Hand-over note after the visit to a camera equipment supplier, which equips rental houses.

They need a hand-held, motorised three-axis gimbal for cinema cameras. It keeps the picture steady while the operator walks, runs, or passes the camera to a colleague. Their crews change cameras several times a day, and they expect about 1,000 units a year.

What they asked for:

- Cameras from 2 to 6.8 kg with lens, up to 150 mm wide, 140 mm high and 200 mm long.
- Pan without an end stop at 400°/s. Roll ±45° and tilt from 45° up to 135° down, both at 360°/s.
- No more than 5.5 kg ready to shoot, without the camera.
- Held with two hands at any height, or carried from above with one. It must also stand on the floor by itself with the camera in it. Standing, at most 650 mm wide and 800 mm high.
- Changing and balancing a camera takes no tools. One lock left open must not drop the camera.
- The stabilised part comes off the part that is held, also without tools.
- Their chargers take 22.2 V lithium packs. One hour's shooting while the camera draws 3 A at 12 V, and a pack can be changed without switching off.
- Work outdoors from -10 to 40 °C, in dust. In rain they use a cover.
- Leads wear out in rental, so their workshop must be able to replace them.

It has to fit what they already own:

- Cameras have 1/4-20 and 3/8-16 UNC threads underneath and 1/4-20 on top.
- Lens motors and monitors clamp to 15 mm rods.
- Hand controls clamp to 30 mm tube.

Processes and suppliers are open.

---

I count heights from the tilt axis, with the lens along +y. The camera only has to turn about its own centre of mass, so the motors should carry almost no weight. What they do carry is balance error. With 6.8 kg of camera and about 0.9 kg of cage, 1 mm of error costs 7.7 × 9.81 × 0.001 = 0.076 N m. That puts the work into good balance slides rather than big motors.

**What is held, and what turns inside it**

A straight bar with two grips would be light, but the operator can't hold it low and it needs a stand. I choose a closed ring of 30 mm tube with a top handle and two feet. Hands can go anywhere on it, and their clamps fit it.

The ring's width follows from what pans inside it. The controller sits furthest back. With the pan balance fully rearward its key sweeps 243 mm from the pan axis. An inner side at 250 mm would leave 7 mm and catch the fingers of a hand on the ring's side, so it is at 290 mm, which leaves 47 mm. The bottom tube lies 263 mm below the tilt axis, where the cage's stop collars pass it at 44 mm. At 223 mm they would pass it at 4 mm.

The ring leans 8° forward on its feet. Upright, the balanced load would stand only 30 mm ahead of the heels. Leaning moves it 263 × sin 8° = 37 mm further forward, and the toes reach about 130 mm.

About 10.8 kg hangs from the ring's top, or 106 N. If the lower half carried nothing, the 30 × 0.9 mm tube beside the mount would see 53 N × 267 mm / 581 mm³ = 24 MPa. Four screws let the lower half come off for transport.

**Order of the axes**

Pan is on top, roll behind the camera, and tilt at its sides. Two 25 mm curved tubes, 88 mm apart, run from the pan housing down to the roll housing. They carry about 91 N at 206 mm, which is 18.8 N m, or 22 MPa in each 1 mm wall. The harness port lies on the neutral axis.

For tilt I weigh one arm against two. A single arm would carry all 75 N of cage and camera, and also 75 × 0.1375 = 10 N m of twist. With a motor on the left and a small idler on the right, the arms take about 39 and 36 N and that twist disappears. The idler's bearing floats, so the cage isn't squeezed between the arms.

The batteries could sit on the ring, but then up to 16 A would have to cross an endless pan joint. I put them on the pan housing, where they turn with it. Only signals cross, through a 1 A capsule slip ring to contacts on the release plug.

**Drives**

Gears or belts would add play and friction, which tie the camera to the operator's hands. All three axes are therefore direct drives with an angle sensor over a ring magnet.

| Axis | Rated / peak | Balance error held at rated torque |
|---|---|---|
| Pan | 0.7 / 2 N m | 6.6 mm, ring on its side |
| Roll | 0.7 / 2 N m | 8.4 mm |
| Tilt | 0.42 / 1.2 N m | 5.6 mm |

The largest camera and its cage come to about 0.043 kg m² about tilt. The peak torque gives 28 rad/s², so 360°/s takes 0.22 s. Pan has about 0.11 kg m² and needs about 0.4 s to reach 400°/s.

The roll bearings have the hardest job, because the camera overhangs them by 217 mm. That is about 17 N m over 27 mm between the two 6804 bearings, so about 0.7 kN on the front one. Its static rating is about 2.5 kN.

Lugs in arc slots stop roll and tilt about 10° beyond their working range, before the cables wind up. Pan has no stop.

**Four slides, eighteen cams**

The camera slides fore and aft in dovetails, sideways on the cross tubes, and up and down with the cage's uprights. The curved tubes slide through the pan housing. That last slide matters because about 2.5 kg of yoke, beam and cage sits some 69 mm behind the pan axis. A 6.8 kg camera balances it with the yoke 2 mm back (6.8 × 26 ≈ 2.5 × 71). A 1.6 kg one needs all 31 mm forward.

Thumb screws would be slow, so every lock is a cam lever on a draw screw. The screws are set to 500 N, those of the pan levers to 250 N. A dovetail jaw puts about 190 N of this sideways on the plate's flank. With friction of 0.15 on both flanks and the floor, it holds about 98 N. The camera weighs 67 N when it points straight down, and the top jaw helps.

A second feature backs up the locks that could drop the camera. A sprung catch reaches 1.85 mm under the release plug's shoulder, a sprung tooth holds the camera plate, and stop collars keep the lower bar on its uprights.

**Materials and processes**

At 1,000 a year I mill the housings and clamps from 6061. Castings would still need their bearing seats machined. Shafts and the release plug are turned from 7075. Balance levers, jaws, camera plate and top rail are sawn from extrusions, since there are thirteen standard levers in each gimbal. Driver covers, controller case and battery cases are moulded in PC-ABS, feet in glass-filled nylon, and cam saddles in acetal.

Straight tubes are bought in carbon. Carbon would also suit the ring, curved tubes and roll beam, but each would need its own moulding. I bend the tubes in aluminium and mill the beam, and accept the mass.

**Power and leads**

Two 22.2 V, 1.8 Ah packs hold 80 Wh. Each has its own fuse and ideal diode, so either can be pulled while the other feeds. All peaks together take (110 + 110 + 90 + 40) W / 22.2 V = 16 A. On one pack the controller holds this to 12 A.

The harness runs inside the curved tubes, through the hollow roll shaft, along the beam and both arms, and out through the idler's axle. Leads go in by their bare contacts and are latched into their plugs afterwards, so a worn lead draws in the new one.

**Building it**

The roll drive comes first, then the beam, both arms and the cage. The idler is clamped last, once the cage has lined it up. After the harness is in, the beam's face is bonded on. Curved tubes, pan unit and controller follow, and the whole latches into the ring.

**Against the brief**

The model that follows still lacks the locks on the three axes, the folding heads of the camera's screws and a clip for the pan drive's lead, which add to the mass below. It can't be released without them.

- Camera size: met. There are 166 mm between the tilt clamps' levers, centred on the roll axis, and 161 mm of height with the bars spread. The largest camera sweeps a radius of 122 mm, and the beam stands at 181 mm.
- Camera mass: met by calculation from 1.6 to 6.8 kg.
- Pan, roll and tilt ranges: met, but for the clip of one lead, while the cage stands from 35 mm below to 25 mm above centre. At 25 mm above, the rolled uprights sweep √(122.5² + 146²) = 191 mm, and the pan drive's cable hangs down to 192.5 mm. Nothing holds this soft lead there, so it needs a clip on the drive's cover, which isn't in the model yet. At 35 mm below, their stop collars sweep √(124.5² + 159²) = 202 mm, and the ring's sleeve is at 246 mm, which leaves the 44 mm for fingers. Tilt alone is free from 48 mm below, where the stage box's corner passes 1 mm short of the beam, to 50 mm above. The slide goes further than this, and there the operator sets smaller ranges in the controller.
- Steady picture while walking and running: not shown yet, to be measured with the lightest and the heaviest camera.
- Speeds: to be tested.
- Mass: the budget was 4.35 kg. With aluminium in the ring, curved tubes and beam I estimate 5.05 kg. That is within 5.5 kg, but leaves only 0.45 kg for the locks and folding heads, with which it is still to be weighed.
- Size: met, 640 mm wide and about 736 mm high.
- Two-handed hold: met, with 47 mm for fingers at the ring's sides and 44 mm at its bottom. Top handle: met, with 121 mm of its length free for the hand. Standing alone: met, as the load stands 30 + 37 = 67 mm ahead of the heels, well behind the toes' ends.
- Changing without tools: missed. It is met only for a camera that already wears its plate and top rail, as their screws need a 4 mm key. Those screws need folding ring heads, turned by hand; for these the plate and rail must be thicker, within the free 161 − 140 = 21 mm of height, and the rail and its clamp wider. The heads' size, and with it these thicknesses and widths, has still to be worked out.
- Lifting off the ring without tools: met, with one lever and the catch's button. Balancing without tools: every slide has its cam levers, but this stays open until the axes have their locks.
- One lock left open: backed up as above, to be tested.
- Running time: the camera takes about 40 W with converter loss, which leaves 40 W for the rest over an hour. To be tested.
- Their chargers: the packs' 22.2 V suits them, but the packs have sunk contacts of their own. The supplier must tell us the chargers' connectors, and a matching adapter has still to be designed.
- Changing a pack while running: provided for, at reduced peak torque.
- Heat and cold: to be tested. The drives have no fins, and turn their current down near 60 °C.
- Dust: to be tested. The pan and roll drives' covers have notches 14 mm wide for their leads, which would let dust in. A rubber plug fills each notch and leaves a way of 3.2 mm for the 3 mm pan lead, and of 4.2 mm for the 3.5 mm roll lead. There are no lip seals, which would drag.
- Camera threads and 30 mm tube: met, with both sizes underneath, 1/4-20 on top, and ring and handle of 30 mm. 15 mm rods: the cage's tubes have this size, but run across the lens, whose gears lie about 57 and 87 mm ahead of them in the model. If the supplier's lens motors don't reach that far, the cage needs rods along the lens.
- Replaceable leads: provided for. Drawing one through the closed beam is to be tested.
- 1,000 a year: the processes suit it; not costed.

Two hazards remain. There are no brakes, so a badly balanced camera swings when power goes off. Hand-set locks on all three axes must hold it during changing, and open one at a time for balancing. The torque that they must hold, and their place on each axis, have still to be worked out. The controller checks the balance before shooting starts, with the ring on its feet. It turns each axis slowly, since some errors show only in another position, measures the torque that this takes, and doesn't start beyond the errors in the table. Pan shows its error only through the ring's lean, so its limit there is 0.7 × sin 8° = 0.10 N m. There is no emergency stop either, only the power key, which cuts the drives' supply. That key turns with the pan head, so each driver also lets go of an axis that a hand or a closed lock holds back for 0.5 s. Even pan needs only about 0.4 s to reach full speed.

design.py (build123d, millimetres) builds the pieces and their assembly, and ends with product, the parts list, where each made piece names the folder of its shop programs. Its other words: bodies: what moves as one, the first standing still; joins: how the copies of a body hold; joints: a tree, each at 0 in the pose drawn; holds_by: the pair that keeps a setting, or hand, or load; springs: their two ends; cables: drawn only; order: each copy with the way it comes from, and how far; show: about six seconds of the product at work; yearly: how many are made in a year; spec: the ratings, loads, sizes and flows of such a product; aside: pushed off its place meanwhile; drives: what moves each axis; tools: tool points with their payload. Part 1 of 4:

FILE: design.py
"""Three-axis cinema camera gimbal in its hand ring: direct drives for pan, roll and tilt, and four balance slides."""

import math
from functools import cache

from build123d import *


def polar(radius, angle):
    return radius * math.cos(math.radians(angle)), radius * math.sin(math.radians(angle))


RING_LEAN, PAN_POSE = 8, 18
PAN_Y = -28  # behind the tilt axis; with the rated load, the centre of all that hangs lies on the pan axis

# ---- Fits and fasteners
CLAMP_PLAY = 0.05  # clamp bores over their tubes
BOND = 0.1  # bonded seats over what they take
PRESS, PIN_PRESS, SLIP = 0.01, 0.02, 0.02  # bearing seats, pressed pins, and seats that slide
LEAD = 0.4  # lead-in chamfers
SLIT = 1.2
WAVE_SQUEEZE = 0.2  # wave washers are drawn so much into their bearing plates; they are squeezed by 0.9
PITCH = {2: 0.4, 2.5: 0.45, 3: 0.5, 4: 0.7}
CLEAR = {2: 2.4, 2.5: 2.9, 3: 3.4, 4: 4.5}
COUNTERBORE = {2: 4.2, 2.5: 5.2, 3: 6.2, 4: 7.6}
EAR_AT, EAR_END = 17, 21  # pinch screw and tip of the ear, from the middle of a 25 mm tube
WAY_D, LINER_BORE, LINER_LEN, AXLE_LINER = 7, 5, 5, 40  # ways of the cables and their liners
DOWEL_D, DOWEL_LEN = 3, 6
STOP_W, STOP_SLOT, STOP_CLEAR = 5, 5.8, 0.5  # stop lugs and their slots

# ---- Toggle clamps; each draw screw is set for 500 N, those of the pan levers for 250 N, which takes 30 N at a lever's tip
LEVER_W, CAM_R, CAM_THROW, CAM_PAST, LEVER_SLOT = 15, 5, 0.5, 0.1, 6.4
BARREL_D, BARREL_FLAT = 6, 2
SCREW_ROOM = (-9, 6)  # the slot in each cam, which swings past the draw screw's head
SADDLE_LEN, SADDLE_H, SADDLE_FLOOR, SADDLE_HOLE = 9, 2, 1, 4.2  # the cam turns in an acetal saddle
CAM_Z = SADDLE_FLOOR + CAM_R
BARREL_Z, CAM_LAND = CAM_Z + CAM_THROW, math.sqrt(CAM_R ** 2 - (CAM_Z - SADDLE_H) ** 2)
CAM = [(5.4, SADDLE_H, 0.5), (CAM_LAND - CAM_PAST, SADDLE_H), (CAM_R * (SADDLE_H - SADDLE_FLOOR) / CAM_LAND - CAM_PAST, SADDLE_FLOOR, CAM_R),
       (-CAM_PAST - CAM_R, SADDLE_FLOOR, CAM_R), (-CAM_PAST - CAM_R, CAM_Z + CAM_R, CAM_R)]  # closed, its heel lies on the saddle, 11 degrees past centre
LEVER_TIP = 24.5
LEVER_PROFILE = [*CAM, (2, 11, 8), (13, 9.4, 20), (LEVER_TIP, 5, 0.8), (LEVER_TIP, 2.2, 0.8), (12.4, 6.8, 18), (5.4, 7.4, 1.5)]
PAN_LEVER_PROFILE = [*CAM, (4.4, 11, 6), (9.6, 2.5, 10), (14, -21, 1), (11.6, -21.5, 1), (6.6, 0.2, 3)]
RELEASE_LEVER_PROFILE = [*CAM, (2, 11, 8), (22, 12, 40), (39, 9.4, 14), (49, 11.4, 1), (49, 8.8, 1), (39, 6.4, 16), (22, 8.6, 40), (5.4, 7.4, 1.5)]
PAN_TOGGLES = (-23.5, 23.5)

# ---- Hand ring
RING_D, RING_WALL, RING_BEND = 30, 0.9, 120
RING_TOP, RING_HALF, RING_SEAM, RING_BOTTOM, RING_CORNER = 323, 305, 97, -263, 104
SPIGOT_COLLAR, SPIGOT_REACH = 1.5, 28
SEAM_SCREWS = (7, 21)  # below each seam, on the inside of the ring; they hold the lower half, which comes off for transport
UPPER_RING = [(0, 0, RING_TOP), (RING_CORNER - RING_HALF, 0, RING_TOP), (-RING_HALF, 0, RING_TOP - RING_CORNER), (-RING_HALF, 0, RING_SEAM + SPIGOT_COLLAR)]
LOWER_RING = [(0, 0, RING_BOTTOM), (RING_CORNER - RING_HALF, 0, RING_BOTTOM), (-RING_HALF, 0, RING_BOTTOM + RING_CORNER), (-RING_HALF, 0, RING_SEAM)]
SLEEVE_D, SLEEVE_LEN = 33, 80
FOOT_X, FOOT_W, FOOT_LEN, FOOT_DROP, FOOT_SPLAY = 61, 25, 148, 21, 25
FOOT_HEEL, FOOT_TOP, FOOT_WALL, FOOT_SCREW, FOOT_EAR, FOOT_WASHER = -30, 19, 2.8, -22.6, 4, 0.8
TOE_ROOT, TOE_SLOPE = 13, 9
NUT_FLATS, NUT_H, NUT_RIB = 7, 3.2, 1.6  # the M4 lock nut lies between two ribs
FOOT_PIN_D, FOOT_PIN_LEN = 3, 35  # keys each foot to the tube
MOUNT_D, MOUNT_LEN, MOUNT_UNDER, MOUNT_OVER = 34, 76, 20, 24
POST_SCREWS, POST_FLANGE = [(-14.5, 0), (14.5, 0)], 5
HANDLE_D, HANDLE_LEN, HANDLE_Z, HANDLE_CLAMP = 30, 143, 80, (-56, -34)
HANDLE_EAR, HOOK_PIN, HOOK_PIN_D, HOOK_PIN_LEN = 20.5, (-64, 54), 6, 24
HOOK_NOSE, HOOK_ROOM, HOOK_SCREW_X = 7, 10, 9.1  # the fork's end behind the pin's axis, room for a hook in front of the pin, and the pin's lock screws

# ---- Quick release
RELEASE_Z, RELEASE_W, RECEIVER_H, COLLAR_H = 262, 44, 25, 16
RELEASE_SCREWS, RELEASE_SCREW_Z = [(-16, 16), (16, 16), (-16, -16)], 17
PLUG_D, PLUG_GROOVE, PLUG_H, PLUG_SEAT, PLUG_WELL = 28, 24, 40, 16, 20
PAD_D, PAD_H, PAD_SCREW_Z = 21, 8, 34  # accessory contacts in the plug's top
CATCH_T, CATCH_TRAVEL, CATCH_R, BUTTON_W, BUTTON_T = 3, 2.2, 17.5, 24, 2.8
CATCH_Z, BUTTON_SEAT = RECEIVER_H - CATCH_T - 0.1, -19.5
SPRING_Z, SPRING_D, SPRING_WIRE, SPRING_FLOOR, SPRING_LEN = 13, 4, 0.4, -15.2, 7
COLLAR_TOGGLE, COLLAR_SLIT = (19, -17), -7
COLLAR_DOWELS = [(-18.5, 9), (18.5, 9)]  # line the collar's bore up with the receiver's

# ---- Pan and roll drives, z from the output face inward
CORE_W, CORE_R, CORE_H = 63, 16, 31
BIG_MOTOR = dict(od=60, stack=14, ends=4.5, gap_d=43, bore=33, rim=1.8, z=11)
BIG_BEARING = dict(bore=20, od=32, width=7, inner=23.8, z=(1.5, 28.5))
BIG_WAVE = dict(od=31.6, bore=26.4, t=0.4, high=0.7)  # flat after 0.3 more, before the shaft can reach the driver
SHAFT_OUT, SHAFT_END, SHAFT_BORE, SHAFT_PILOT = -6, 40, 8, 4
SHAFT_SCREWS = [polar(7, angle) for angle in range(45, 360, 90)]
PLATE_TOP, PLATE_HUB, BIG_BOARD_Z = 35, 38.5, 42
PLATE_SCREWS, PLATE_SCREW_Z = [polar(33, angle) for angle in range(31, 360, 90)], 32.8
COVER_SCREWS = [(x, y) for x in (-23.5, 23.5) for y in (-23.5, 23.5)]
COVER_PAD, COVER_H, COVER_RIB, COVER_WALL = 2.5, 14, 17, 1.7
MAGNET_D, MAGNET_T, SENSOR_R = 15, 4, 7.2  # the angle sensor lies over the magnet's rim, in 65 mT both ways
SLIP_RING_Z, SHAFT_LINER = 12, 8
DRIVER_D, DRIVER_HOLE, BOARD_T = 44, 8.5, 1.6
BUS_IN, BUS_OUT, MOTOR_PLUG, PLUG_ROOM = 17.5, -8, 18.3, 3.5  # mouths of the driver's sockets, from its middle, and what a plug takes before them
DRIVER_SCREWS = [polar(18.5, angle) for angle in (30, 150, 270)]
MOTOR_LEADS, LEAD_BEND, BIG_LEADS_R, SMALL_LEADS = 210, 3.6, 25, (18.5, 26.4)

# ---- Pan head, batteries and curved tubes
PAN_TOP, SLEEVE_R, PAN_SLEEVE = 259, 14.5, (-40, 77)
PAN_EAR, PAN_EAR_AT, PAN_EAR_END = 6, 28, 32.5  # the levers hang below the docks, and open by 130 degrees
TUBE_D, TUBE_WALL, TUBE_BEND, TUBE_X, TUBE_Z, TUBE_Y = 25, 1, 70, 44, 241, -234
TUBE_FRONT, TUBE_END, TUBE_CORNER, TUBE_PORT, TUBE_PORT_D = 18, -20, 72, 64, 10
CURVED_TUBE = [(0, TUBE_FRONT, TUBE_Z), (0, TUBE_Y + TUBE_CORNER, TUBE_Z), (0, TUBE_Y, TUBE_Z - TUBE_CORNER), (0, TUBE_Y, TUBE_END)]
BRIDGE_LEN, BRIDGE_T = 25, 2.5
PAN_TRAVEL = 31  # until the tubes' bends meet the sleeves; 6.8 kg balances at -2, 3.5 kg at 12, and 1.6 kg at the end
DOCK_X, DOCK_Y, DOCK_Z, DOCK_SLANT, DOCK_WALL = 59, -14, 242, 8, 2
DOCK_L, DOCK_W, DOCK_H, DOCK_BEVEL, DOCK_SCREWS = 101, 56, 13, 5, [(-20, 13.5), (20, 13.5)]
PACK_L, PACK_W, PACK_BASE, PACK_SEAM, PACK_SHOULDER, PACK_TOP, PACK_WALL = 94, 51.6, 6, 15, 49, 57, 1.5
PACK_LEDGE, HOOK_Z, CONTACT_Y = 1.4, PACK_SEAM + 0.2, -14
CONTACT_Z = PACK_BASE + 1.5  # the battery's pads are sunk, so that it can't be shorted or latched the wrong way round
CELL_SIZE, CELL_Z, CELL_PLUG, CELL_WRAP = (82, 42, 28), 19.7, (10, 4), (22, 42)
TRAY_Z, TRAY_T, LEAD_GAP = 17.2, 1, 14  # the cells lie in foam on a tray that covers the board, with room to swell
GAUGE_WINDOW, GAUGE_T, GAUGE_KEY, GAUGE_KEY_SIZE = (30, 16), 0.5, (22, 0), (7, 9)
GAUGE_BOARD, GAUGE_Z, GAUGE_PEGS, GAUGE_PLUG = (-22, 36, -10.5, 10.5), 50.6, [(-18, 0), (12, -6.8), (12, 6.8)], (34.5, 0)
GAUGE_LAMPS, GAUGE_SOCKET = (-9, -3, 3, 9), (22, 12)
PACK_BOARD, PACK_BOARD_Z, PACK_SCREWS = (68, 40), 12.4, [(-29, 0), (29, 0)]

# ---- Roll housing and controller
ROLL_FACE, ROLL_LUGS, ROLL_SLEEVE, ROLL_EAR = -212, (-17.5, 23.5), (-22, 28), 5
ROLL_STOP_R, ROLL_STOP_ARC, ROLL_STOP_LUG, ROLL_STOP_H = 20.5, 55, 10, 5  # half the travel and half the lug, in degrees, and its height
CASE_HALF, CASE_Y, CASE_H, CASE_BUMP, CASE_WALL, CASE_PLATE = 27, (32, 129), 27, 31, 2, 2
CLIP_X, CLIP_Y, CLIP_H, CLIP_TAB = 22, (39, 92), 7, 2.5
CASE_SCREWS = [(x, y) for x in (-CLIP_X, CLIP_X) for y in CLIP_Y]
STANDOFFS, STANDOFF_H = [(-14, 80), (14, 80), (0, 49)], 18
SCREEN, SCREEN_Y, SCREEN_GLASS = (32, 42), 67.5, (34.4, 48.6)
PANEL, PANEL_T = (34.6, 47.8), 2.1
KEYS, KEY_SIZE = [(x, y, 0) for x in (-21, 21) for y in (55, 79)] + [(0, 38.5, 90)], (3.6, 15)
SWITCH_H, KEY_GAP = 2, 0.2
POWER_KEY, POWER_KEY_SIZE, KEY_SKIRT = (0, 109), (12, 14), 0.8
CASE_PLUG_X, ROLL_PLUG_Y, SCREEN_PLUG_Y = 13, 35.8, 60
CASE_PORT_Y, CASE_PORT, CASE_DRAFT, COVER_T = 102.5, (12, STANDOFF_H), 0.5, 1

# ---- Roll beam and arms
BEAM_Y, BEAM_DEPTH, BEAM_HALF, BEAM_FLAT, BEAM_WALL, BEAM_BACK, BEAM_HUB, BEAM_SOCKET = -210, 28, 24, 30, 1.6, 4.5, 12, 55
BEAM_END_WALL, BEAM_RIB, BEAM_WAY_Y, KEY_HOLE = 2.6, 4, 11, 3.2
ARM_X, ARM_D, ARM_WALL, ARM_REAR, ARM_FRONT = (-137.5, 150), 25, 1, -187, -40
ARM_KEY = 2.5  # a dowel so far from an arm's end lies in its notch, and sets its depth and twist
BEAM_SLANT, BEAM_SLANT_Y, BEAM_LUGS, BEAM_EAR, BEAM_BLEND, CAP_T, BEAM_FACE_T = 35, 10.5, (31, 48), 5, 2.5, 2.5, 0.8

# ---- Tilt drive and idler, z from the clamp's face outward
SMALL_MOTOR = dict(od=50, stack=14, ends=4, gap_d=35, bore=26, rim=1.6, z=15)
SMALL_BEARING = dict(bore=17, od=26, width=5, inner=19.9, z=(2.5, 32.4))
SMALL_WAVE = dict(od=25.6, bore=21.4, t=0.3, high=0.6)
TILT_D, TILT_WAIST, TILT_NOSE, TILT_BODY, TILT_PLATE, TILT_CAP, TILT_BAND, TILT_FLANGE = 56, 54, 1, (9, 36), 40, 51, 53, 3
TILT_SCREWS, TILT_LUG, TILT_SCALLOP = [(x, y) for x in (-21, 21) for y in (-21, 21)], 3.2, (17, 28)
TILT_PORT, TILT_BLOCK, TILT_SOCKET, TILT_TAIL = -34.5, -46, -60, 28
AXLE_PILOT, AXLE_BORE, AXLE_SCREWS, TILT_SHAFT_END, SMALL_BOARD_Z = 1.5, 5, (-5.5, 5.5), 41, 43
TILT_STOP_R, TILT_STOP_ARC, TILT_STOP_LUG, TILT_STOP_H, TILT_TAB = 17, (125, 325), 6, 4.8, 7.3
IDLER_D, IDLER_FACE, IDLER_RIM, IDLER_TOP = 32, 8, 16.5, 26
IDLER_SLEEVE, IDLER_FLOOR, IDLER_SCREW, IDLER_WAY = (-42, -20), -22, -35, 20.5

# ---- Cage
CAGE_X, CAGE_W, CAGE_TOP, CAGE_BOTTOM = 10, 210, 89, -97
ROD_D, ROD_WALL, PAIR, UPRIGHT = 15, 1, 12.5, (-124, 121)
UPRIGHT_X = (CAGE_X - CAGE_W / 2, CAGE_X + CAGE_W / 2)
JAW_R, JAW_GAP, TUBE_JAW = 9.5, 2, (34, 18)
COLLAR_T, COLLAR_EAR = 5, (10.6, 3)  # stop collar: its height, and the place and half width of its ear
CLAMP_HALF = PAIR + JAW_R
CORNER_H, SOCKET_R, SOCKET, GUSSET = 10.5, 9, (11, 29), 17
TILT_CLAMP_FACE, TILT_CLAMP_H, TILT_CLAMP_SCREW, TILT_CLAMP_SEAT = 17, 11, 12.5, -1.5
FLOOR, DOVETAIL_H, DOVETAIL_ANGLE, RAIL_W, JAW_HEEL, JAW_SCREW_Z, JAW_T, JAW_LEN = 20, 4, 60, 3, (8, 9.2), 17, 6.5, 24
DOVETAIL_RUN = DOVETAIL_H / math.tan(math.radians(DOVETAIL_ANGLE))
STAGE_HALF, STAGE_TOGGLES, TOP_HALF = 26, (-17, 17), 12
SHELF, SHELF_SCREWS = (12, 16), [(-10, -45), (10, -45)]
PLATE_Y, PLATE_T, PLATE_HALF, PLATE_GROOVE, PLATE_POCKET = (-78, 52), 10, 23, (8, 5), (9.2, 18)
QUARTER, THREE_EIGHTHS = 6.35, 9.525  # camera screws 1/4-20 and 3/8-16 UNC, ISO 1222
PLATE_SLOTS, CAMERA_SCREWS = [(THREE_EIGHTHS, -68, -35), (QUARTER, -31, 20)], [(THREE_EIGHTHS, -48), (QUARTER, -18)]
PLATE_STOP, PLATE_HOLES = (15, 47), [(-14, 7), (14, 7)]
TOOTH, TOOTH_D, TOOTH_LEN, TRACK_END, LANE_H = (-15.6, -16.5), 4, 12, -65.5, 3.5  # the safety catch's tooth runs in a pocket of the plate
PLUNGER_D, PLUNGER_Z, PLUNGER_X, PLUNGER_TRAVEL = 8, 14.5, (-32, -11), 4
PLUNGER_SPRING_D, PLUNGER_SPRING_WIRE, PLUNGER_SPRING_LEN = 6, 0.5, 12
RAIL_Y, RAIL_T, RAIL_SLOT, RAIL_SEAT, RAIL_SCREWS = (-70, 30), 8, (-64, -24), 3.6, (-58, -30)
BOX_HALF, BOX_Y, BOX_H, BOX_WALL, LID_T = 45, (-96, -38), 18, 1.5, 1
LID_SCREWS = [(x, y) for x in (-41, 41) for y in (-92, -42)]
STAGE_BOARD, STAGE_BOARD_Y, STAGE_BOARD_Z = (70, 40), -72, 5
STAGE_BOARD_SCREWS = [(-31, -16), (31, -16), (-31, 16), (31, 16)]
BOX_PORTS, BOX_PORT_Z, BOX_PLUG_X = (-79, -65), -9, 32
BOX_OUTLET, BOX_OUTLET_X = (25, 11), (-6, 6)  # the opening in the rear wall, and its two sockets
CAMERA_BASE, CAMERA_TOP = CAGE_BOTTOM + FLOOR + PLATE_T, CAGE_TOP - FLOOR - RAIL_T
SOCKET_WALL, SOCKET_LEN = 1.8, 8  # the camera's steel threads

CUT, KEEP = Mode.SUBTRACT, Mode.INTERSECT
X, Y, Z = Vector(1, 0, 0), Vector(0, 1, 0), Vector(0, 0, 1)


# ---- Sketches and features
def across(axis, at=0):
    """The sketch plane across an axis: (y, z) across X, (x, z) across Y, (x, y) across Z."""
    return {"X": Plane.YZ.offset(at), "Y": Plane.XZ.offset(-at), "Z": Plane.XY.offset(at)}[axis]


def outline(corners, plane=Plane.XY):
    """A closed sketch through corners (u, v) or (u, v, radius)."""
    turns = []
    if sum(a[0] * b[1] - a[1] * b[0] for a, b in zip(corners, corners[1:] + corners[:1])) < 0:
        corners = corners[::-1]
    for before, corner, after in zip(corners[-1:] + corners[:-1], corners, corners[1:] + corners[:1]):
        at, radius = Vector(corner[:2]), corner[2] if len(corner) > 2 else 0
        if radius:
            back, on = ((Vector(p[:2]) - at).normalized() for p in (before, after))
            half = math.radians(back.get_angle(on)) / 2
            leg = radius / math.tan(half)
            turns.append((at + back * leg, at + (back + on).normalized() * (radius / math.sin(half) - radius), at + on * leg))
        else:
            turns.append((at,))
    with BuildSketch(plane) as sketch:
        with BuildLine():
            for turn, following in zip(turns, turns[1:] + turns[:1]):
                if len(turn) == 3:
                    ThreePointArc(*turn)
                if (following[0] - turn[-1]).length > 1e-6:
                    Line(turn[-1], following[0])
        make_face()
    return sketch.sketch


def oblong(u0, u1, v0, v1, radius=0):
    return [(u0, v0, radius), (u1, v0, radius), (u1, v1, radius), (u0, v1, radius)]


def centred(length, width, radius=0, u=0, v=0):
    return oblong(u - length / 2, u + length / 2, v - width / 2, v + width / 2, radius)


def both(half):
    """An outline from its half on the +u side."""
    return half + [(-u, *rest) for u, *rest in reversed(half)]


def octagon(length, width, corner):
    u, v = length / 2, width / 2
    return both([(u - corner, -v), (u, corner - v), (u, v - corner), (u - corner, v)])


def ear(radius, half, reach):
    """One side of a slit clamp, from the crown of its sleeve out along +u to the tip of its ear."""
    slope = math.radians(30)
    return [(radius * math.tan(slope), radius, radius), ((radius - half * math.sin(slope)) / math.cos(slope), half, 3.2), (reach, half, 1)]


def eared(u, v, side, half):
    """The outer half of a 25 mm tube's sleeve at (u, v) with both ears, counter-clockwise."""
    upper = ear(SLEEVE_R, half, EAR_END)
    return [(u + side * a, v + side * b, r) for a, b, r in [(a, -b, r) for a, b, r in upper] + upper[::-1]]


def arc_slot(radius, start, end, width, z):
    with BuildSketch(across("Z", z)) as slot:
        SlotArc(Edge.make_circle(radius, start_angle=start, end_angle=end), width)
    return slot.sketch


def prism(axis, corners, start, end, mode=Mode.ADD):
    extrude(outline(corners, across(axis, start)), amount=end - start, dir={"X": X, "Y": Y, "Z": Z}[axis], mode=mode)


def rods(axis, centres, d, start, end, mode=Mode.ADD):
    with BuildSketch(across(axis, start)) as circles:
        with Locations(*centres):
            Circle(d / 2)
    extrude(circles.sketch, amount=end - start, dir={"X": X, "Y": Y, "Z": Z}[axis], mode=mode)


def turned(profile, mode=Mode.ADD):
    """A profile of (radius, z) revolved about z."""
    revolve(outline(profile, Plane.XZ), Axis.Z, mode=mode)


def drafted(levels, mode=Mode.ADD):
    """A moulded form through (z, outline) levels."""
    loft([outline(corners, across("Z", z)) for z, corners in levels], ruled=True, mode=mode)


def pegs(places, d, start, end, mode=Mode.ADD):
    """Moulded bosses or cored holes, d across at their end, with draft toward their start."""
    root = d + 0.025 * abs(end - start)
    with Locations(*[Plane((x, y, start), z_dir=Z * (end - start)) for x, y in places]):
        Cone(root / 2, d / 2, abs(end - start), align=(Align.CENTER, Align.CENTER, Align.MIN), mode=mode)


def holes(mouths, way, d, depth, lead=0, through=False):
    """Holes from their mouths along way, with a lead-in chamfer at each open end."""
    r = d / 2
    mouth = [(r + lead, 0), (r, lead)] if lead else [(r, 0)]
    far = [(r, depth - lead), (r + lead, depth)] if lead and through else [(r, depth)]
    with BuildPart() as cutter:
        turned([(0, 0), *mouth, *far, (0, depth)])
    with Locations(*[Plane(at, z_dir=way) for at in mouths]):
        add(cutter.part, mode=CUT)


def tapped(mouths, way, d, depth):
    """Blind threads; the tap drill goes two pitches further."""
    holes(mouths, way, d, depth)
    holes(mouths, way, round(d - PITCH[d], 2), depth + 2 * PITCH[d])


def on(places, z):
    return [(x, y, z) for x, y in places]


def bent(corners, d, wall, radius):
    with BuildLine() as path:
        FilletPolyline(*corners, radius=radius)
    with BuildSketch(Plane(corners[0], z_dir=Vector(corners[1]) - Vector(corners[0]))) as section:
        Circle(d / 2)
        Circle(d / 2 - wall, mode=CUT)
    sweep(section.sketch, path.wire())


# ---- Toggle clamps: z from the clamp's pad out along the draw screw, x along the lever
@cache
def make_toggle_lever():
    with BuildPart() as lever:
        prism("Y", LEVER_PROFILE, -LEVER_W / 2, LEVER_W / 2)
        holes([(0, -LEVER_W / 2, BARREL_Z)], Y, BARREL_D, LEVER_W)
        for start, end in (SCREW_ROOM, (9, 18)):  # room for the screw, and a window
            prism("Z", oblong(start, end, -LEVER_SLOT / 2, LEVER_SLOT / 2, 2.2), 0, 12, CUT)
        for y in (-4.5, -1.5, 1.5, 4.5):  # ribbed tip
            prism("X", centred(1.6, 12, 0, y, 4), LEVER_TIP - 0.8, LEVER_TIP, CUT)
    return lever.part


@cache
def make_release_lever():
    """It lies round the back of the collar, and its tip stands out beyond it."""
    with BuildPart() as lever:
        prism("Y", RELEASE_LEVER_PROFILE, -LEVER_W / 2, LEVER_W / 2)
        holes([(0, -LEVER_W / 2, BARREL_Z)], Y, BARREL_D, LEVER_W)
        prism("Z", oblong(*SCREW_ROOM, -LEVER_SLOT / 2, LEVER_SLOT / 2, 2.2), 0, 13, CUT)
    return lever.part


@cache
def make_cam_saddle():
    with BuildPart() as saddle:
        prism("Z", centred(SADDLE_LEN, LEVER_W, 1, -CAM_PAST), 0, SADDLE_H)
        rods("Y", [(-CAM_PAST, CAM_Z)], 2 * CAM_R, -LEVER_W, LEVER_W, CUT)
        holes([(0, 0, 0)], Z, SADDLE_HOLE, SADDLE_H)
    return saddle.part


@cache
def make_pan_lever():
    half, inner = PAN_TOGGLES[1] + LEVER_W / 2, PAN_TOGGLES[1] - LEVER_W / 2
    with BuildPart() as lever:
        prism("Y", PAN_LEVER_PROFILE, -half, half)
        prism("Z", oblong(-12, 6.2, -inner, inner, 3.2), 0, 12, CUT)
        for y in PAN_TOGGLES:
            prism("Z", oblong(*SCREW_ROOM, y - LEVER_SLOT / 2, y + LEVER_SLOT / 2, 2.2), 0, 12, CUT)
            holes([(0, y - LEVER_W / 2, BARREL_Z)], Y, BARREL_D, LEVER_W)
        for side in (-1, 1):  # the paddle narrows to its tip
            prism("X", [(side * (half + 1), -3), (side * 18, -8, 6), (side * 13, -22), (side * (half + 1), -22)], 6, 19, CUT)
        prism("X", both([(9, -16, 3.2), (12, -5, 3.2)]), 6, 19, CUT)  # window
    return lever.part


BARREL_R = (BARREL_D - CLAMP_PLAY) / 2
BARREL = [(0, -LEVER_W / 2), (BARREL_R - 0.3, -LEVER_W / 2), (BARREL_R, 0.3 - LEVER_W / 2), (BARREL_R, LEVER_W / 2 - 0.3), (BARREL_R - 0.3, LEVER_W / 2), (0, LEVER_W / 2)]


@cache
def make_barrel():
    with BuildPart() as barrel:
        turned(BARREL)
        prism("Z", oblong(-4, 4, BARREL_FLAT, 4), -LEVER_SLOT / 2, LEVER_SLOT / 2, CUT)  # seat of the screw's head
        holes([(0, BARREL_FLAT, 0)], -Y, 3.2, BARREL_D)
    return barrel.part


@cache
def make_upper_ring_tube():
    with BuildPart() as tube:
        bent(UPPER_RING, RING_D, RING_WALL, RING_BEND)
    return tube.part


@cache
def make_lower_ring_tube():
    with BuildPart() as tube:
        bent(LOWER_RING, RING_D, RING_WALL, RING_BEND)
        holes([(-RING_HALF, 0, RING_SEAM - z) for z in SEAM_SCREWS], X, CLEAR[3], RING_D)
        holes([(-FOOT_X, 0, RING_BOTTOM - RING_D / 2)], Z, FOOT_PIN_D, RING_D)
    return tube.part


SPIGOT_R, SPIGOT_END = RING_D / 2 - RING_WALL - BOND, SPIGOT_COLLAR + SPIGOT_REACH
RING_SPIGOT = [(11, -SPIGOT_REACH), (SPIGOT_R - LEAD, -SPIGOT_REACH), (SPIGOT_R, LEAD - SPIGOT_REACH), (SPIGOT_R, 0), (RING_D / 2 - 0.5, 0),
               (RING_D / 2 - 0.5, SPIGOT_COLLAR), (SPIGOT_R, SPIGOT_COLLAR), (SPIGOT_R, SPIGOT_END - LEAD), (SPIGOT_R - LEAD, SPIGOT_END), (12.6, SPIGOT_END), (12.6, -1), (11, -3)]


@cache
def make_ring_spigot():
    with BuildPart() as spigot:
        turned(RING_SPIGOT)
        holes([(0, 0, -z) for z in SEAM_SCREWS], X, 3, RING_D)
    return spigot.part


def bush(bore, d, length, lead=LEAD):
    r, outer = bore / 2, d / 2
    return [(r + lead, 0), (outer - lead, 0), (outer, lead), (outer, length - lead), (outer - lead, length), (r + lead, length), (r, length - lead), (r, lead)]


RING_SLEEVE = bush(RING_D + 2 * BOND, SLEEVE_D, SLEEVE_LEN)


@cache
def make_ring_sleeve():
    with BuildPart() as sleeve:
        turned(RING_SLEEVE)
    return sleeve.part


def along_toe(side, corners):
    """Corners given across and along a splayed toe, as x and y."""
    c, s = math.cos(math.radians(FOOT_SPLAY)), math.sin(math.radians(FOOT_SPLAY))
    return [(side * (u * c + v * s), v * c - u * s, *rest) for u, v, *rest in corners]


def foot_plan(side, inset=0):
    half, toe = FOOT_W / 2 - inset, 8 - inset
    return [(-side * half, FOOT_HEEL), (side * half, FOOT_HEEL), (side * half, 17), *along_toe(side, [(toe, FOOT_LEN - inset), (-toe, FOOT_LEN - inset)]), (-side * half, FOOT_TOP + 1)]


def toe_level(y, under):
    """The z of a level that runs under the toe's sloping top."""
    return TOE_ROOT - (y - FOOT_TOP) * math.tan(math.radians(TOE_SLOPE)) - under


@cache
def toe_channel(side, up):
    """The channel above (1) or below (-1) the web of a toe."""
    level = [(y, toe_level(y, 5 if up > 0 else 5 + FOOT_WALL)) for y in (0, FOOT_LEN)]
    plan = [(-side * 9.7, 18.6), (side * 10.2, 18.6), *along_toe(side, [(5.2, FOOT_LEN - 13), (-5.2, FOOT_LEN - 13)])]
    with BuildPart() as channel:
        extrude(outline(plan, across("Z", -22 * up)), amount=50, dir=up * Z, taper=-0.6)
        prism("X", [*level, (FOOT_LEN, 40 * up), (0, 40 * up)], -FOOT_LEN, FOOT_LEN, KEEP)
        if up > 0:  # cross rib
            prism("X", [(28, 0), (30.6, 0), (30.3, FOOT_TOP), (28.3, FOOT_TOP)], -FOOT_LEN, FOOT_LEN, CUT)
    return channel.part


@cache
def moulded_foot(side):
    inner, collar = FOOT_W / 2 - FOOT_WALL, RING_D / 2 + FOOT_WALL
    with BuildPart() as foot:
        extrude(outline(foot_plan(side), across("Z", -FOOT_DROP)), amount=FOOT_DROP + FOOT_TOP, dir=Z, taper=0.6)
        prism("X", [(FOOT_HEEL - 1, -FOOT_DROP), (FOOT_LEN, -FOOT_DROP), (FOOT_LEN, toe_level(FOOT_LEN, 0)), (FOOT_TOP, TOE_ROOT), (10, FOOT_TOP), (-14, FOOT_TOP), (FOOT_HEEL - 1, 7)],
              -FOOT_LEN, FOOT_LEN, KEEP)
        for up, heel in ((-1, FOOT_HEEL + 2.6), (1, FOOT_HEEL - 4)):  # open above and below the collar, between two cheeks
            extrude(outline(oblong(0.5 - inner, inner - 0.5, heel, collar - 1.4)), amount=FOOT_DROP + 1, dir=up * Z, taper=-0.6, mode=CUT)
            add(toe_channel(side, up), mode=CUT)
        rods("X", [(0, 0)], 2 * collar, -inner, inner)
        prism("X", [(FOOT_HEEL + 0.6, 0), (FOOT_HEEL + 0.7, FOOT_EAR), (-15, FOOT_EAR), (-15, -FOOT_EAR), (FOOT_HEEL + 0.7, -FOOT_EAR)], -inner, inner)
        for x in (-1, 1):  # ribs that keep the nut from turning
            extrude(outline(oblong(*sorted((x * (NUT_FLATS / 2 + 0.1), x * (NUT_FLATS / 2 + 0.1 + NUT_RIB))), FOOT_HEEL + 1.5, -14), across("Z", -FOOT_EAR)), amount=NUT_H + 0.3, dir=-Z, taper=1)
        pegs([corner[:2] for corner in along_toe(side, [(0, FOOT_LEN - 6.6)])], 8, 0, -FOOT_DROP, CUT)  # eye of the toe
        holes([(-FOOT_W, 0, 0)], X, RING_D + CLAMP_PLAY, 2 * FOOT_W)
        prism("X", oblong(FOOT_HEEL, -10, -SLIT / 2, SLIT / 2), -FOOT_W, FOOT_W, CUT)
        holes([(0, FOOT_SCREW, FOOT_EAR)], -Z, CLEAR[4], 2 * FOOT_EAR)
    return foot.part


RING_UP = Vector(0, *polar(1, 90 - RING_LEAN))


@cache
def make_foot(side):
    with BuildPart() as foot:
        add(moulded_foot(side))
        holes([RING_UP * FOOT_TOP], -RING_UP, FOOT_PIN_D, 2 * FOOT_TOP)
    return foot.part


@cache
def make_ring_mount():
    r, pad = MOUNT_D / 2, 20
    with BuildPart() as mount:
        rods("X", [(0, 0)], MOUNT_D, -MOUNT_LEN / 2, MOUNT_LEN / 2)
        prism("X", both([(pad, -MOUNT_UNDER, 1), (pad, -12, 1), (r, -7, 5.2), (r, 9.8, r), (11, 20.2, 5.2), (11, MOUNT_OVER, 1)]), -pad, pad)
        holes([(-MOUNT_LEN / 2, 0, 0)], X, RING_D + 2 * BOND, MOUNT_LEN, LEAD, True)
        tapped(on(RELEASE_SCREWS, -MOUNT_UNDER), Z, 3, 7)
        tapped(on(POST_SCREWS, MOUNT_OVER), -Z, 4, 6.1)
    return mount.part


@cache
def make_handle_post():
    (rear, front), (y, z) = HANDLE_CLAMP, HOOK_PIN
    r, half, top, nose = HANDLE_D / 2 + 2, 8, HANDLE_Z + HANDLE_EAR + 4, y - HOOK_NOSE
    with BuildPart() as post:
        prism("X", [(-11, 0), (11, 0), (11, POST_FLANGE), (2, 26, 30), (-28, 52, 20), (front, 60, 6), (front, top), (rear, top), (rear, z + 7), (nose, z + 6, 4), (nose, z - 6, 4),
                    (rear + 1, z - 6, 6), (-40, 34, 30), (-15, 18, 20), (-11, POST_FLANGE)], -19, 19)
        crown = [(v, HANDLE_Z + u, radius) for u, v, radius in ear(r, PAN_EAR, HANDLE_EAR + 4)]
        prism("Y", both([(19, -1), (19, POST_FLANGE + 2), (half, 22, 12), (half, 38, 20), (r, HANDLE_Z - 4, r), *crown]), nose - 1, 12, KEEP)
        for side in (-1, 1):  # truss pockets on both sides of a web
            for pocket in ([(1, 19), (-10, 19), (-20, 25), (-7, 30.5)], [(-10, 32.5), (-23.5, 27), (-33, 33), (-24, 44.5)], [(-35.5, 34.5), (-46, 43), (-46, 57), (-37, 57), (-26, 47)]):
                prism("X", [(*corner, 2.2) for corner in pocket], side * 1, side * 20, CUT)
            prism("Y", centred(5.2, 7, 2.6, side * 3.8, 42.5), nose, -42, CUT)  # slot in the back
        prism("Y", oblong(-6.5, 6.5, z - 6.5, z + 8.5, 2.6), nose - 1, y + HOOK_PIN_D / 2 + HOOK_ROOM, CUT)  # fork of the pin that a sling's hook takes
        holes([(-r, y, z)], X, HOOK_PIN_D + SLIP, 2 * r)
        holes([(x, nose, z) for x in (-HOOK_SCREW_X, HOOK_SCREW_X)], Y, 2.5, HOOK_NOSE)
        holes([(0, rear, HANDLE_Z)], Y, HANDLE_D + CLAMP_PLAY, front - rear, LEAD, True)
        prism("Y", oblong(-SLIT / 2, SLIT / 2, HANDLE_Z, top), rear, front, CUT)
        holes([(PAN_EAR, (rear + front) / 2, HANDLE_Z + HANDLE_EAR)], -X, CLEAR[3], PAN_EAR)
        holes([(0, (rear + front) / 2, HANDLE_Z + HANDLE_EAR)], -X, 3, PAN_EAR)
        holes(on(POST_SCREWS, POST_FLANGE), -Z, CLEAR[4], POST_FLANGE)
        holes(on(POST_SCREWS, 24), -Z, COUNTERBORE[4], 24 - POST_FLANGE)
    return post.part


# ---- Quick release
@cache
def make_receiver():
    with BuildPart() as receiver:
        prism("Z", centred(RELEASE_W, RELEASE_W, 8), 0, RECEIVER_H)
        room = CATCH_R + 0.1
        prism("Z", oblong(-room, room, -CATCH_R - CATCH_TRAVEL, room, room), CATCH_Z, RECEIVER_H, CUT)
        prism("Z", oblong(-BUTTON_W / 2 - 0.2, BUTTON_W / 2 + 0.2, -RELEASE_W, 0), CATCH_Z, RECEIVER_H, CUT)
        prism("Y", oblong(-BUTTON_W / 2 - 0.2, BUTTON_W / 2 + 0.2, 5.8, RECEIVER_H + 4, 2.2), -RELEASE_W, BUTTON_SEAT, CUT)
        holes([(0, 0, 0)], Z, PLUG_D + 0.1, RECEIVER_H, 1)
        holes([(0, BUTTON_SEAT, SPRING_Z)], Y, SPRING_D + 0.4, SPRING_FLOOR - BUTTON_SEAT)
        holes(on(RELEASE_SCREWS, 0), Z, CLEAR[3], RECEIVER_H)
        holes(on(RELEASE_SCREWS, 0), Z, COUNTERBORE[3], RELEASE_SCREW_Z)
        holes(on(COLLAR_DOWELS, RECEIVER_H), -Z, DOWEL_D - PIN_PRESS, DOWEL_LEN / 2)
        prism("Y", centred(22, 15, 3.2, 0, 14), RELEASE_W / 2 - 0.6, RELEASE_W / 2, CUT)  # panel in the front
    return receiver.part


@cache
def make_catch():
    back = BUTTON_SEAT - CATCH_TRAVEL
    with BuildPart() as catch:
        rods("Z", [(0, -CATCH_TRAVEL)], 2 * CATCH_R, CATCH_Z, CATCH_Z + CATCH_T)
        prism("Z", oblong(-BUTTON_W / 2, BUTTON_W / 2, back, -5), CATCH_Z, CATCH_Z + CATCH_T)
        prism("Y", [(-BUTTON_W / 2, 6, 2.2), (BUTTON_W / 2, 6, 2.2), (BUTTON_W / 2, CATCH_Z + CATCH_T), (-BUTTON_W / 2, CATCH_Z + CATCH_T)], back - BUTTON_T, back)
        rods("Z", [(0, -CATCH_TRAVEL)], PLUG_D + 0.7, CATCH_Z, RECEIVER_H, CUT)
        holes([(0, back, SPRING_Z)], -Y, SPRING_D + 0.4, SPRING_LEN + back - SPRING_FLOOR)
    return catch.part


@cache
def make_catch_spring():
    with BuildPart() as spring:
        turned(oblong(SPRING_D / 2 - SPRING_WIRE, SPRING_D / 2, 0, SPRING_LEN))
    return spring.part


@cache
def make_release_collar():
    half, (x, pad) = RELEASE_W / 2, COLLAR_TOGGLE
    with BuildPart() as collar:
        prism("Z", [(-half, -half, 8), (-9, -half, 2), (-7, pad, 3.2), (half + 1, pad, 2), (half + 1, half, 8), (-half, half, 8)], 0, COLLAR_H)
        for z in (0, COLLAR_H - 0.3):  # the jaw is relieved, so that it can close
            prism("Z", oblong(-4, half + 8, -half, COLLAR_SLIT + 3, 3.2), z, z + 0.3, CUT)
        holes([(0, 0, 0)], Z, PLUG_D + CLAMP_PLAY, COLLAR_H, 1)
        holes(on(COLLAR_DOWELS, 0), Z, DOWEL_D + SLIP, DOWEL_LEN / 2 + 0.5)
        prism("Z", oblong(5, half + 1, COLLAR_SLIT - SLIT / 2, COLLAR_SLIT + SLIT / 2), 0, COLLAR_H, CUT)
        holes(on(RELEASE_SCREWS, 0), Z, CLEAR[3], COLLAR_H)
        holes([(x, pad, COLLAR_H / 2)], Y, CLEAR[3], COLLAR_SLIT - pad)
        tapped([(x, COLLAR_SLIT + SLIT / 2, COLLAR_H / 2)], Y, 3, 8)
    return collar.part


PLUG_Z = PAN_TOP - SHAFT_OUT - SHAFT_PILOT
GROOVE_TOP, PLUG_R = RELEASE_Z + CATCH_Z + CATCH_T - PLUG_Z, PLUG_D / 2
PILOT_R = BIG_BEARING["bore"] / 2 + 0.02
PLUG = [(PILOT_R + LEAD, 0), (PLUG_R - LEAD, 0), (PLUG_R, LEAD), (PLUG_R, GROOVE_TOP - CATCH_T - 0.4), (PLUG_GROOVE / 2, GROOVE_TOP - CATCH_T - 0.4), (PLUG_GROOVE / 2, GROOVE_TOP),
        (PLUG_R, GROOVE_TOP), (PLUG_R, PLUG_H - 4), (PLUG_R - 2.3, PLUG_H), (PAD_D / 2, PLUG_H), (PAD_D / 2, PLUG_H - PAD_H), (PLUG_WELL / 2, PLUG_H - PAD_H),
        (PLUG_WELL / 2, PLUG_SEAT), (SHAFT_BORE / 2, PLUG_SEAT), (SHAFT_BORE / 2, SHAFT_PILOT), (PILOT_R, SHAFT_PILOT), (PILOT_R, LEAD)]


@cache
def make_release_plug():
    with BuildPart() as plug:
        turned(PLUG)
        holes(on(SHAFT_SCREWS, SHAFT_PILOT), Z, CLEAR[3], PLUG_SEAT - SHAFT_PILOT)
        holes([(0, PLUG_R, PAD_SCREW_Z)], -Y, 3, PLUG_R)
    return plug.part


# ---- Pieces that the drives share
def shaft_profile(motor, bearing, start, end, bore):
    """A hollow motor shaft: journal, rotor seat with its shoulder, second journal, and a seat for the encoder's magnet."""
    journal, step, seat = (bearing["bore"] + PRESS) / 2, bearing["inner"] / 2 - 0.2, (motor["bore"] - 0.03) / 2
    first, second = bearing["z"][0] + bearing["width"], bearing["z"][1]
    rotor, shoulder, magnet = motor["z"] - 2, motor["z"] + motor["stack"] + 2, (MAGNET_D + BOND) / 2
    return [(bore / 2, start), (journal - LEAD, start), (journal, start + LEAD), (journal, first), (step, first), (step, rotor), (seat - LEAD, rotor), (seat, rotor + LEAD),
            (seat, shoulder), (seat + 1, shoulder), (seat + 1, shoulder + 1), (step, shoulder + 1), (step, second), (journal, second), (journal, end - LEAD), (journal - LEAD, end),
            (magnet, end), (magnet, end - MAGNET_T), (bore / 2, end - MAGNET_T)]


DRIVE_SHAFT = shaft_profile(BIG_MOTOR, BIG_BEARING, SHAFT_OUT, SHAFT_END, SHAFT_BORE)
TILT_SHAFT = shaft_profile(SMALL_MOTOR, SMALL_BEARING, -AXLE_PILOT, TILT_SHAFT_END, AXLE_BORE)


@cache
def make_drive_shaft():
    with BuildPart() as shaft:
        turned(DRIVE_SHAFT)
        tapped(on(SHAFT_SCREWS, SHAFT_OUT), Z, 3, 9)
    return shaft.part


def motor_room():
    """The inside of a pan or roll housing: bearing seat on its lip, room for the windings, and the stator's seat."""
    seat, lip, boss = (BIG_BEARING["od"] - PRESS) / 2, BIG_BEARING["z"][0], BIG_BEARING["z"][0] + BIG_BEARING["width"]
    stator, rim = (BIG_MOTOR["od"] + CLAMP_PLAY) / 2, BIG_MOTOR["od"] / 2 - 1
    turned([(0, 0), (seat - 2, 0), (seat - 2, lip), (seat, lip), (seat, boss - LEAD), (seat + LEAD, boss), (seat + 2.5, boss), (seat + 2.5, 2.5), (rim, 2.5),
            (rim, BIG_MOTOR["z"]), (stator, BIG_MOTOR["z"]), (stator, CORE_H - LEAD), (stator + LEAD, CORE_H), (0, CORE_H)], CUT)
    tapped(on(COVER_SCREWS, CORE_H), -Z, 3, 6.5)
    tapped(on(PLATE_SCREWS, CORE_H), -Z, 2, 4)


def plate_hub(motor, bearing, wave, face, top, board, bosses):
    """What both bearing plates have: a spigot for the stator's bore, the second bearing's seat, and bosses for the driver."""
    seat, start, spigot = (bearing["od"] + PRESS) / 2, bearing["z"][1], motor["od"] / 2
    lip = start + bearing["width"] + wave["high"]
    turned([(spigot - 1, face - 1), (spigot, face - 1), (spigot, face), (spigot - 1, face)])
    rods("Z", [(0, 0)], 2 * seat + 5, start, top)
    rods("Z", bosses, 4.6, top, board)
    turned([(0, start), (seat + LEAD, start), (seat, start + LEAD), (seat, lip), (wave["bore"] / 2, lip), (wave["bore"] / 2, top), (0, top)], CUT)
    tapped(on(bosses, board), -Z, 2, 4.1)


@cache
def make_bearing_plate():
    with BuildPart() as plate:
        prism("Z", centred(CORE_W, CORE_W, CORE_R), CORE_H, PLATE_TOP)
        rods("Z", [(0, 0)], 42, PLATE_TOP, PLATE_HUB)
        plate_hub(BIG_MOTOR, BIG_BEARING, BIG_WAVE, CORE_H, PLATE_HUB, BIG_BOARD_Z, DRIVER_SCREWS)
        holes(on(COVER_SCREWS, CORE_H), Z, CLEAR[3], PLATE_TOP - CORE_H)
        holes(on(PLATE_SCREWS, CORE_H), Z, CLEAR[2], PLATE_TOP - CORE_H)
        holes(on(PLATE_SCREWS, PLATE_TOP), -Z, COUNTERBORE[2], PLATE_TOP - PLATE_SCREW_Z)
        holes([(*polar(BIG_LEADS_R, MOTOR_LEADS), CORE_H)], Z, WAY_D, PLATE_HUB - CORE_H)  # way of the motor's leads
    return plate.part


def cross(reach, half):
    return both([(half, -reach), (half, -half), (reach, -half), (reach, half), (half, half), (half, reach)])


@cache
def driver_cover_room():
    w = COVER_WALL
    with BuildPart() as room:
        drafted([(0, cross(29 - w, 19.4 - w)), (COVER_H - 3, cross(28.7 - w, 19.1 - w)), (COVER_H - w, cross(27.6 - w, 18.6 - w))])
        drafted([(COVER_H - w - 0.5, centred(23, 50.4)), (COVER_RIB - w, centred(14.6, 46))])
    return room.part


@cache
def make_driver_cover():
    with BuildPart() as cover:
        drafted([(0, centred(57, 57, 5)), (COVER_PAD, centred(56.8, 56.8, 5))])
        drafted([(0, cross(29, 19.4)), (COVER_H - 2.4, cross(28.7, 19.1)), (COVER_H, cross(27, 18.4))])
        drafted([(COVER_H - 1, centred(26, 53.4)), (COVER_RIB, centred(16, 48.4))])
        add(driver_cover_room(), mode=CUT)
        rods("Z", COVER_SCREWS, CLEAR[3], 0, COVER_PAD, CUT)
        add(driver_cover_notch(), mode=CUT)
    return cover.part


@cache
def driver_cover_notch():
    with BuildPart() as notch:
        prism("Y", both([(7, 0), (6.4, COVER_H - 2.6)]), 22, 30)
    return notch.part


def lead_plug():
    """What both lead plugs have: a body that fills the cover's notch, drawn 0.1 into its sides, and a flange on each side of the wall."""
    top = COVER_H - 2.7
    prism("Y", both([(7.1, 0), (6.5, top)]), 26, 30)
    for start, end in ((26, 26.9), (29.1, 30)):
        prism("Y", both([(8.6, 0), (8, top - 0.5)]), start, end)


@cache
def make_pan_lead_plug():
    with BuildPart() as plug:
        lead_plug()
        prism("Y", oblong(-1.6, 1.6, 8.2, COVER_H, 1.5), 25, 31, CUT)  # the lead lies close under the notch's end
    return plug.part


@cache
def make_roll_lead_plug():
    with BuildPart() as plug:
        lead_plug()
        holes([(0, 32, 3.5)], Vector(0, -1, 0.58), 4.2, 10)  # the lead comes aslant from the controller
        prism("Y", oblong(-0.1, 0.1, 5.8, COVER_H), 25, 31, CUT)  # slit, through which the plug slips over the lead
    return plug.part


@cache
def make_driver_board():
    with BuildPart() as board:
        rods("Z", [(0, 0)], DRIVER_D, 0, BOARD_T)
        rods("Z", [(0, 0)], DRIVER_HOLE, 0, BOARD_T, CUT)
        rods("Z", DRIVER_SCREWS, 2.2, 0, BOARD_T, CUT)
    return board.part


# ---- Pan head
PAN_TUBE = PAN_TOP - TUBE_Z


def dock_face(z):
    """The x of the slanted face that carries a dock, z down from the pan housing's top."""
    return DOCK_X + (z - PAN_TOP + DOCK_Z) * math.tan(math.radians(DOCK_SLANT))

@cache
def make_pan_housing():
    front, rear = PAN_SLEEVE
    flank = [(TUBE_X + v, PAN_TUBE + u, r) for u, v, r in ear(SLEEVE_R, PAN_EAR, PAN_EAR_END)[1:]]
    heel, deck, band = [(TUBE_X - 8, PAN_TUBE + PAN_EAR_END, 1), (TUBE_X - 8, CORE_H)], PAN_TUBE - SLEEVE_R, CORE_W / 2
    belly, inner, lug = PAN_TUBE + SLEEVE_R, TUBE_X - SLEEVE_R, PAN_TOGGLES[1] - LEVER_W / 2
    c, s = math.cos(math.radians(DOCK_SLANT)), math.sin(math.radians(DOCK_SLANT))
    with BuildPart() as housing:
        prism("Y", both([(TUBE_X + SLEEVE_R, deck, SLEEVE_R), (TUBE_X + SLEEVE_R, PAN_TUBE + SLEEVE_R * math.tan(math.radians(30)), SLEEVE_R), *flank, *heel]), 0.5 - band, band)
        rods("Y", [(x, PAN_TUBE) for x in (-TUBE_X, TUBE_X)], 2 * SLEEVE_R, front, rear)
        prism("Z", centred(CORE_W, CORE_W, CORE_R), 0, CORE_H)
        prism("Y", both([(TUBE_X, belly), (TUBE_X, PAN_TUBE), (inner, PAN_TUBE), (inner, belly - BRIDGE_T, 6.2)]), band, rear)  # bridge between the sleeves
        prism("Z", oblong(8 - TUBE_X, TUBE_X - 8, 0, band + 9, 5.2), CORE_H, belly, CUT)
        prism("Z", oblong(-23, 23, band, rear - BRIDGE_LEN, 5.2), 0, belly, CUT)
        for x in (-19, 19):  # slots for a strap, and threads for accessories
            prism("Z", centred(5.2, 13, 2.6, x, rear - BRIDGE_LEN / 2), belly - BRIDGE_T, belly, CUT)
        holes([(-12, rear - 7, belly), (12, rear - 7, belly), (0, rear - 18, belly)], -Z, 3, BRIDGE_T)
        prism("Z", centred(2 * DOCK_X, 2 * lug), belly + 2, PAN_TUBE + PAN_EAR_END, CUT)  # leaves a lug for each toggle
        for x in (-7, 7):  # pockets in the front
            prism("Y", centred(11, 7.5, 1.6, x, 6.5), -band, 0.8 - band, CUT)
        pad = [PAN_Y - DOCK_Y + u for u, _ in DOCK_SCREWS]
        for side in (-1, 1):  # pads of the docks
            prism("Y", [(side * x, z) for x, z in [(TUBE_X - 1, 0), (dock_face(0), 0), (dock_face(PAN_TUBE - 1), PAN_TUBE - 1), (TUBE_X - 1, PAN_TUBE - 1)]], pad[0] - 4, pad[1] + 4)
        motor_room()
        holes([(x, front, PAN_TUBE) for x in (-TUBE_X, TUBE_X)], Y, TUBE_D + CLAMP_PLAY, rear - front, LEAD, True)
        for side in (-1, 1):
            prism("Y", oblong(side * TUBE_X - SLIT / 2, side * TUBE_X + SLIT / 2, PAN_TUBE, PAN_TUBE + PAN_EAR_END), front, rear, CUT)
            holes([(side * (TUBE_X + PAN_EAR), y, PAN_TUBE + PAN_EAR_AT) for y in PAN_TOGGLES], -side * X, CLEAR[3], PAN_EAR)
            holes([(side * TUBE_X, y, PAN_TUBE + PAN_EAR_AT) for y in PAN_TOGGLES], -side * X, 3, 8)
            tapped([(side * (DOCK_X - v * s), PAN_Y - DOCK_Y + u, PAN_TOP - DOCK_Z - v * c) for u, v in DOCK_SCREWS], Vector(-side * c, 0, s), 3, 5)
    return housing.part


LATCH_X, HOOK_X, LATCH_TOP = PACK_L / 2 + PACK_LEDGE + 0.2, PACK_L / 2 + 0.15, 26
LATCH_BACK = [(LATCH_X + 1.6, 0), (LATCH_X + 1.8, 20), (LATCH_X + 5.6, LATCH_TOP - 1)]  # the tip flares out for a finger
LATCH_KNEE, LATCH_ROOT, LATCH_FILLET = (LATCH_X + 0.1, 20.4), LATCH_X - 0.1, 1
HOOK_W = 6  # narrower than its arm, which stands on the floor on both sides of the hook's window


def at_both_ends(profile):
    for end in (-1, 1):
        prism("Y", [(end * x, *rest) for x, *rest in profile], -9, 9)


def hook_sides():
    prism("X", both([(HOOK_W / 2 + (HOOK_Z - z) * math.tan(math.radians(3)), z) for z in (0, LATCH_TOP)]), -DOCK_L, DOCK_L, KEEP)


def latch_sides():
    prism("X", both([(8, 0), (7.6, LATCH_TOP)]), -DOCK_L, DOCK_L, KEEP)


@cache
def dock_undercuts():
    """What is open toward the dock's back: the room under each latch's hook and tip, and the bevels."""
    with BuildPart() as windows:
        at_both_ends([(HOOK_X - 1.4, 0), (LATCH_X + 0.3, 0), (LATCH_X + 0.15, HOOK_Z), (HOOK_X - 0.6, HOOK_Z)])
        hook_sides()
        at_both_ends([*LATCH_BACK, (LATCH_X + 7, 0)])
        latch_sides()
        for side in (-1, 1):
            prism("X", [(side * y, z) for y, z in [(DOCK_W / 2 - DOCK_BEVEL, 0), (DOCK_W / 2 + 2, 0), (DOCK_W / 2, DOCK_BEVEL)]], -DOCK_L / 2 - 2, DOCK_L / 2 + 2)
    return windows.part


@cache
def make_battery_dock():
    toe = LATCH_ROOT - 2 * LATCH_FILLET
    with BuildPart() as latches:
        at_both_ends([(HOOK_X, HOOK_Z), (LATCH_X + 1, HOOK_Z), LATCH_KNEE, (HOOK_X + 0.05, HOOK_Z + 0.6)])
        hook_sides()
        at_both_ends([(toe, 0), *LATCH_BACK, (LATCH_X + 4.2, LATCH_TOP), LATCH_KNEE, (LATCH_ROOT, DOCK_WALL, LATCH_FILLET), (toe, DOCK_WALL)])
        latch_sides()
    with BuildPart() as dock:
        drafted([(0, octagon(DOCK_L, DOCK_W, 6)), (DOCK_H, octagon(DOCK_L - 0.4, DOCK_W - 0.4, 6))])
        drafted([(DOCK_WALL, octagon(DOCK_L - 4.4, DOCK_W - 11.6, 1.1)), (PACK_BASE - 0.2, octagon(DOCK_L - 4.2, DOCK_W - 4, 4.8)), (DOCK_H, octagon(DOCK_L - 3.9, DOCK_W - 3.6, 4.8))], CUT)
        prism("X", [(CONTACT_Y - 3, DOCK_WALL), (9.6, DOCK_WALL), (10, DOCK_H), (CONTACT_Y - 3.4, DOCK_H)], -DOCK_L, DOCK_L, CUT)  # room for latches and lead
        for y in (-19.6, 8):  # ribs that the battery lies on
            drafted([(DOCK_WALL, centred(80, 1.4, 0, 0, y)), (PACK_BASE, centred(79.8, 1.2, 0, 0, y))])
        add(latches.part)
        add(dock_undercuts(), mode=CUT)
        rods("Z", DOCK_SCREWS, CLEAR[3], 0, DOCK_WALL, CUT)
        prism("Z", centred(18.2, 6.2, 0, 0, CONTACT_Y), 0, DOCK_WALL, CUT)
    return dock.part


def pack_outline(inset, ends=0):
    return octagon(PACK_L + 2 * (ends - inset), PACK_W - 2 * inset, 5 - 0.6 * inset)


@cache
def battery_shell_room():
    roof, board = PACK_TOP - PACK_WALL, GAUGE_Z + BOARD_T
    with BuildPart() as room:
        drafted([(PACK_SEAM, pack_outline(PACK_WALL)), (PACK_SHOULDER - 0.6, pack_outline(PACK_WALL + 0.8)), (roof, octagon(76.6, 34.2, 3))])
        pegs(GAUGE_PEGS, 3.6, roof, board, CUT)
        pegs(GAUGE_PEGS, 2.05, board, GAUGE_Z, CUT)
    return room.part


@cache
def make_battery_shell():
    roof = PACK_TOP - PACK_WALL
    with BuildPart() as shell:
        drafted([(PACK_SEAM, pack_outline(0)), (PACK_SHOULDER, pack_outline(0.8)), (PACK_TOP, octagon(78, 35.6, 3.4))])
        add(battery_shell_room(), mode=CUT)
        prism("Z", centred(GAUGE_WINDOW[0] + 0.4, GAUGE_WINDOW[1] + 0.4, 1.7), PACK_TOP - GAUGE_T, PACK_TOP, CUT)
        prism("Z", centred(GAUGE_LAMPS[-1] - GAUGE_LAMPS[0] + 4, 5, 1), roof, PACK_TOP, CUT)  # the lamps shine through the window
        prism("Z", centred(GAUGE_KEY_SIZE[0] + 0.4, GAUGE_KEY_SIZE[1] + 0.4, 1.2, *GAUGE_KEY), roof, PACK_TOP, CUT)
    return shell.part


WINDOW_OUTLINE = centred(*GAUGE_WINDOW, 1.5)


@cache
def make_gauge_window():
    with BuildPart() as window:
        prism("Z", WINDOW_OUTLINE, 0, GAUGE_T)
    return window.part


@cache
def make_gauge_board():
    with BuildPart() as board:
        prism("Z", oblong(*GAUGE_BOARD, 1), 0, BOARD_T)
        rods("Z", GAUGE_PEGS, 2.2, 0, BOARD_T, CUT)
    return board.part


TRAY_END = PACK_L / 2 - PACK_WALL - 0.4
TRAY_OUTLINE = pack_outline(PACK_WALL + 0.4)
TRAY_OUTLINE[2:2] = [(TRAY_END, -LEAD_GAP / 2), (TRAY_END - 6, -LEAD_GAP / 2, 2), (TRAY_END - 6, LEAD_GAP / 2, 2), (TRAY_END, LEAD_GAP / 2)]  # notch for the leads


@cache
def make_cell_tray():
    with BuildPart() as tray:
        prism("Z", TRAY_OUTLINE, 0, TRAY_T)
    return tray.part


@cache
def make_battery_base():
    floor, lip = PACK_BASE + 2.2, TRAY_Z
    with BuildPart() as base:
        drafted([(PACK_BASE, pack_outline(0.3, PACK_LEDGE)), (PACK_SEAM, pack_outline(0, PACK_LEDGE))])
        drafted([(PACK_SEAM, pack_outline(PACK_WALL + 0.1)), (lip, pack_outline(PACK_WALL + 0.2))])
        drafted([(floor, pack_outline(PACK_WALL + 1.3)), (lip, pack_outline(PACK_WALL + 1.1))], CUT)
        for x in (-36, 36):  # ribs under the tray
            for y in (-13, 13):
                drafted([(floor, centred(1.6, 12, 0, x, y)), (TRAY_Z, centred(1.3, 11.6, 0, x, y))])
        pegs(PACK_SCREWS, 4.6, floor, PACK_BOARD_Z)
        holes(on(PACK_SCREWS, PACK_BOARD_Z), -Z, 1.7, 5.4)
        prism("Z", centred(18.2, 6.2, 0, 0, CONTACT_Y), PACK_BASE, floor, CUT)
    return base.part
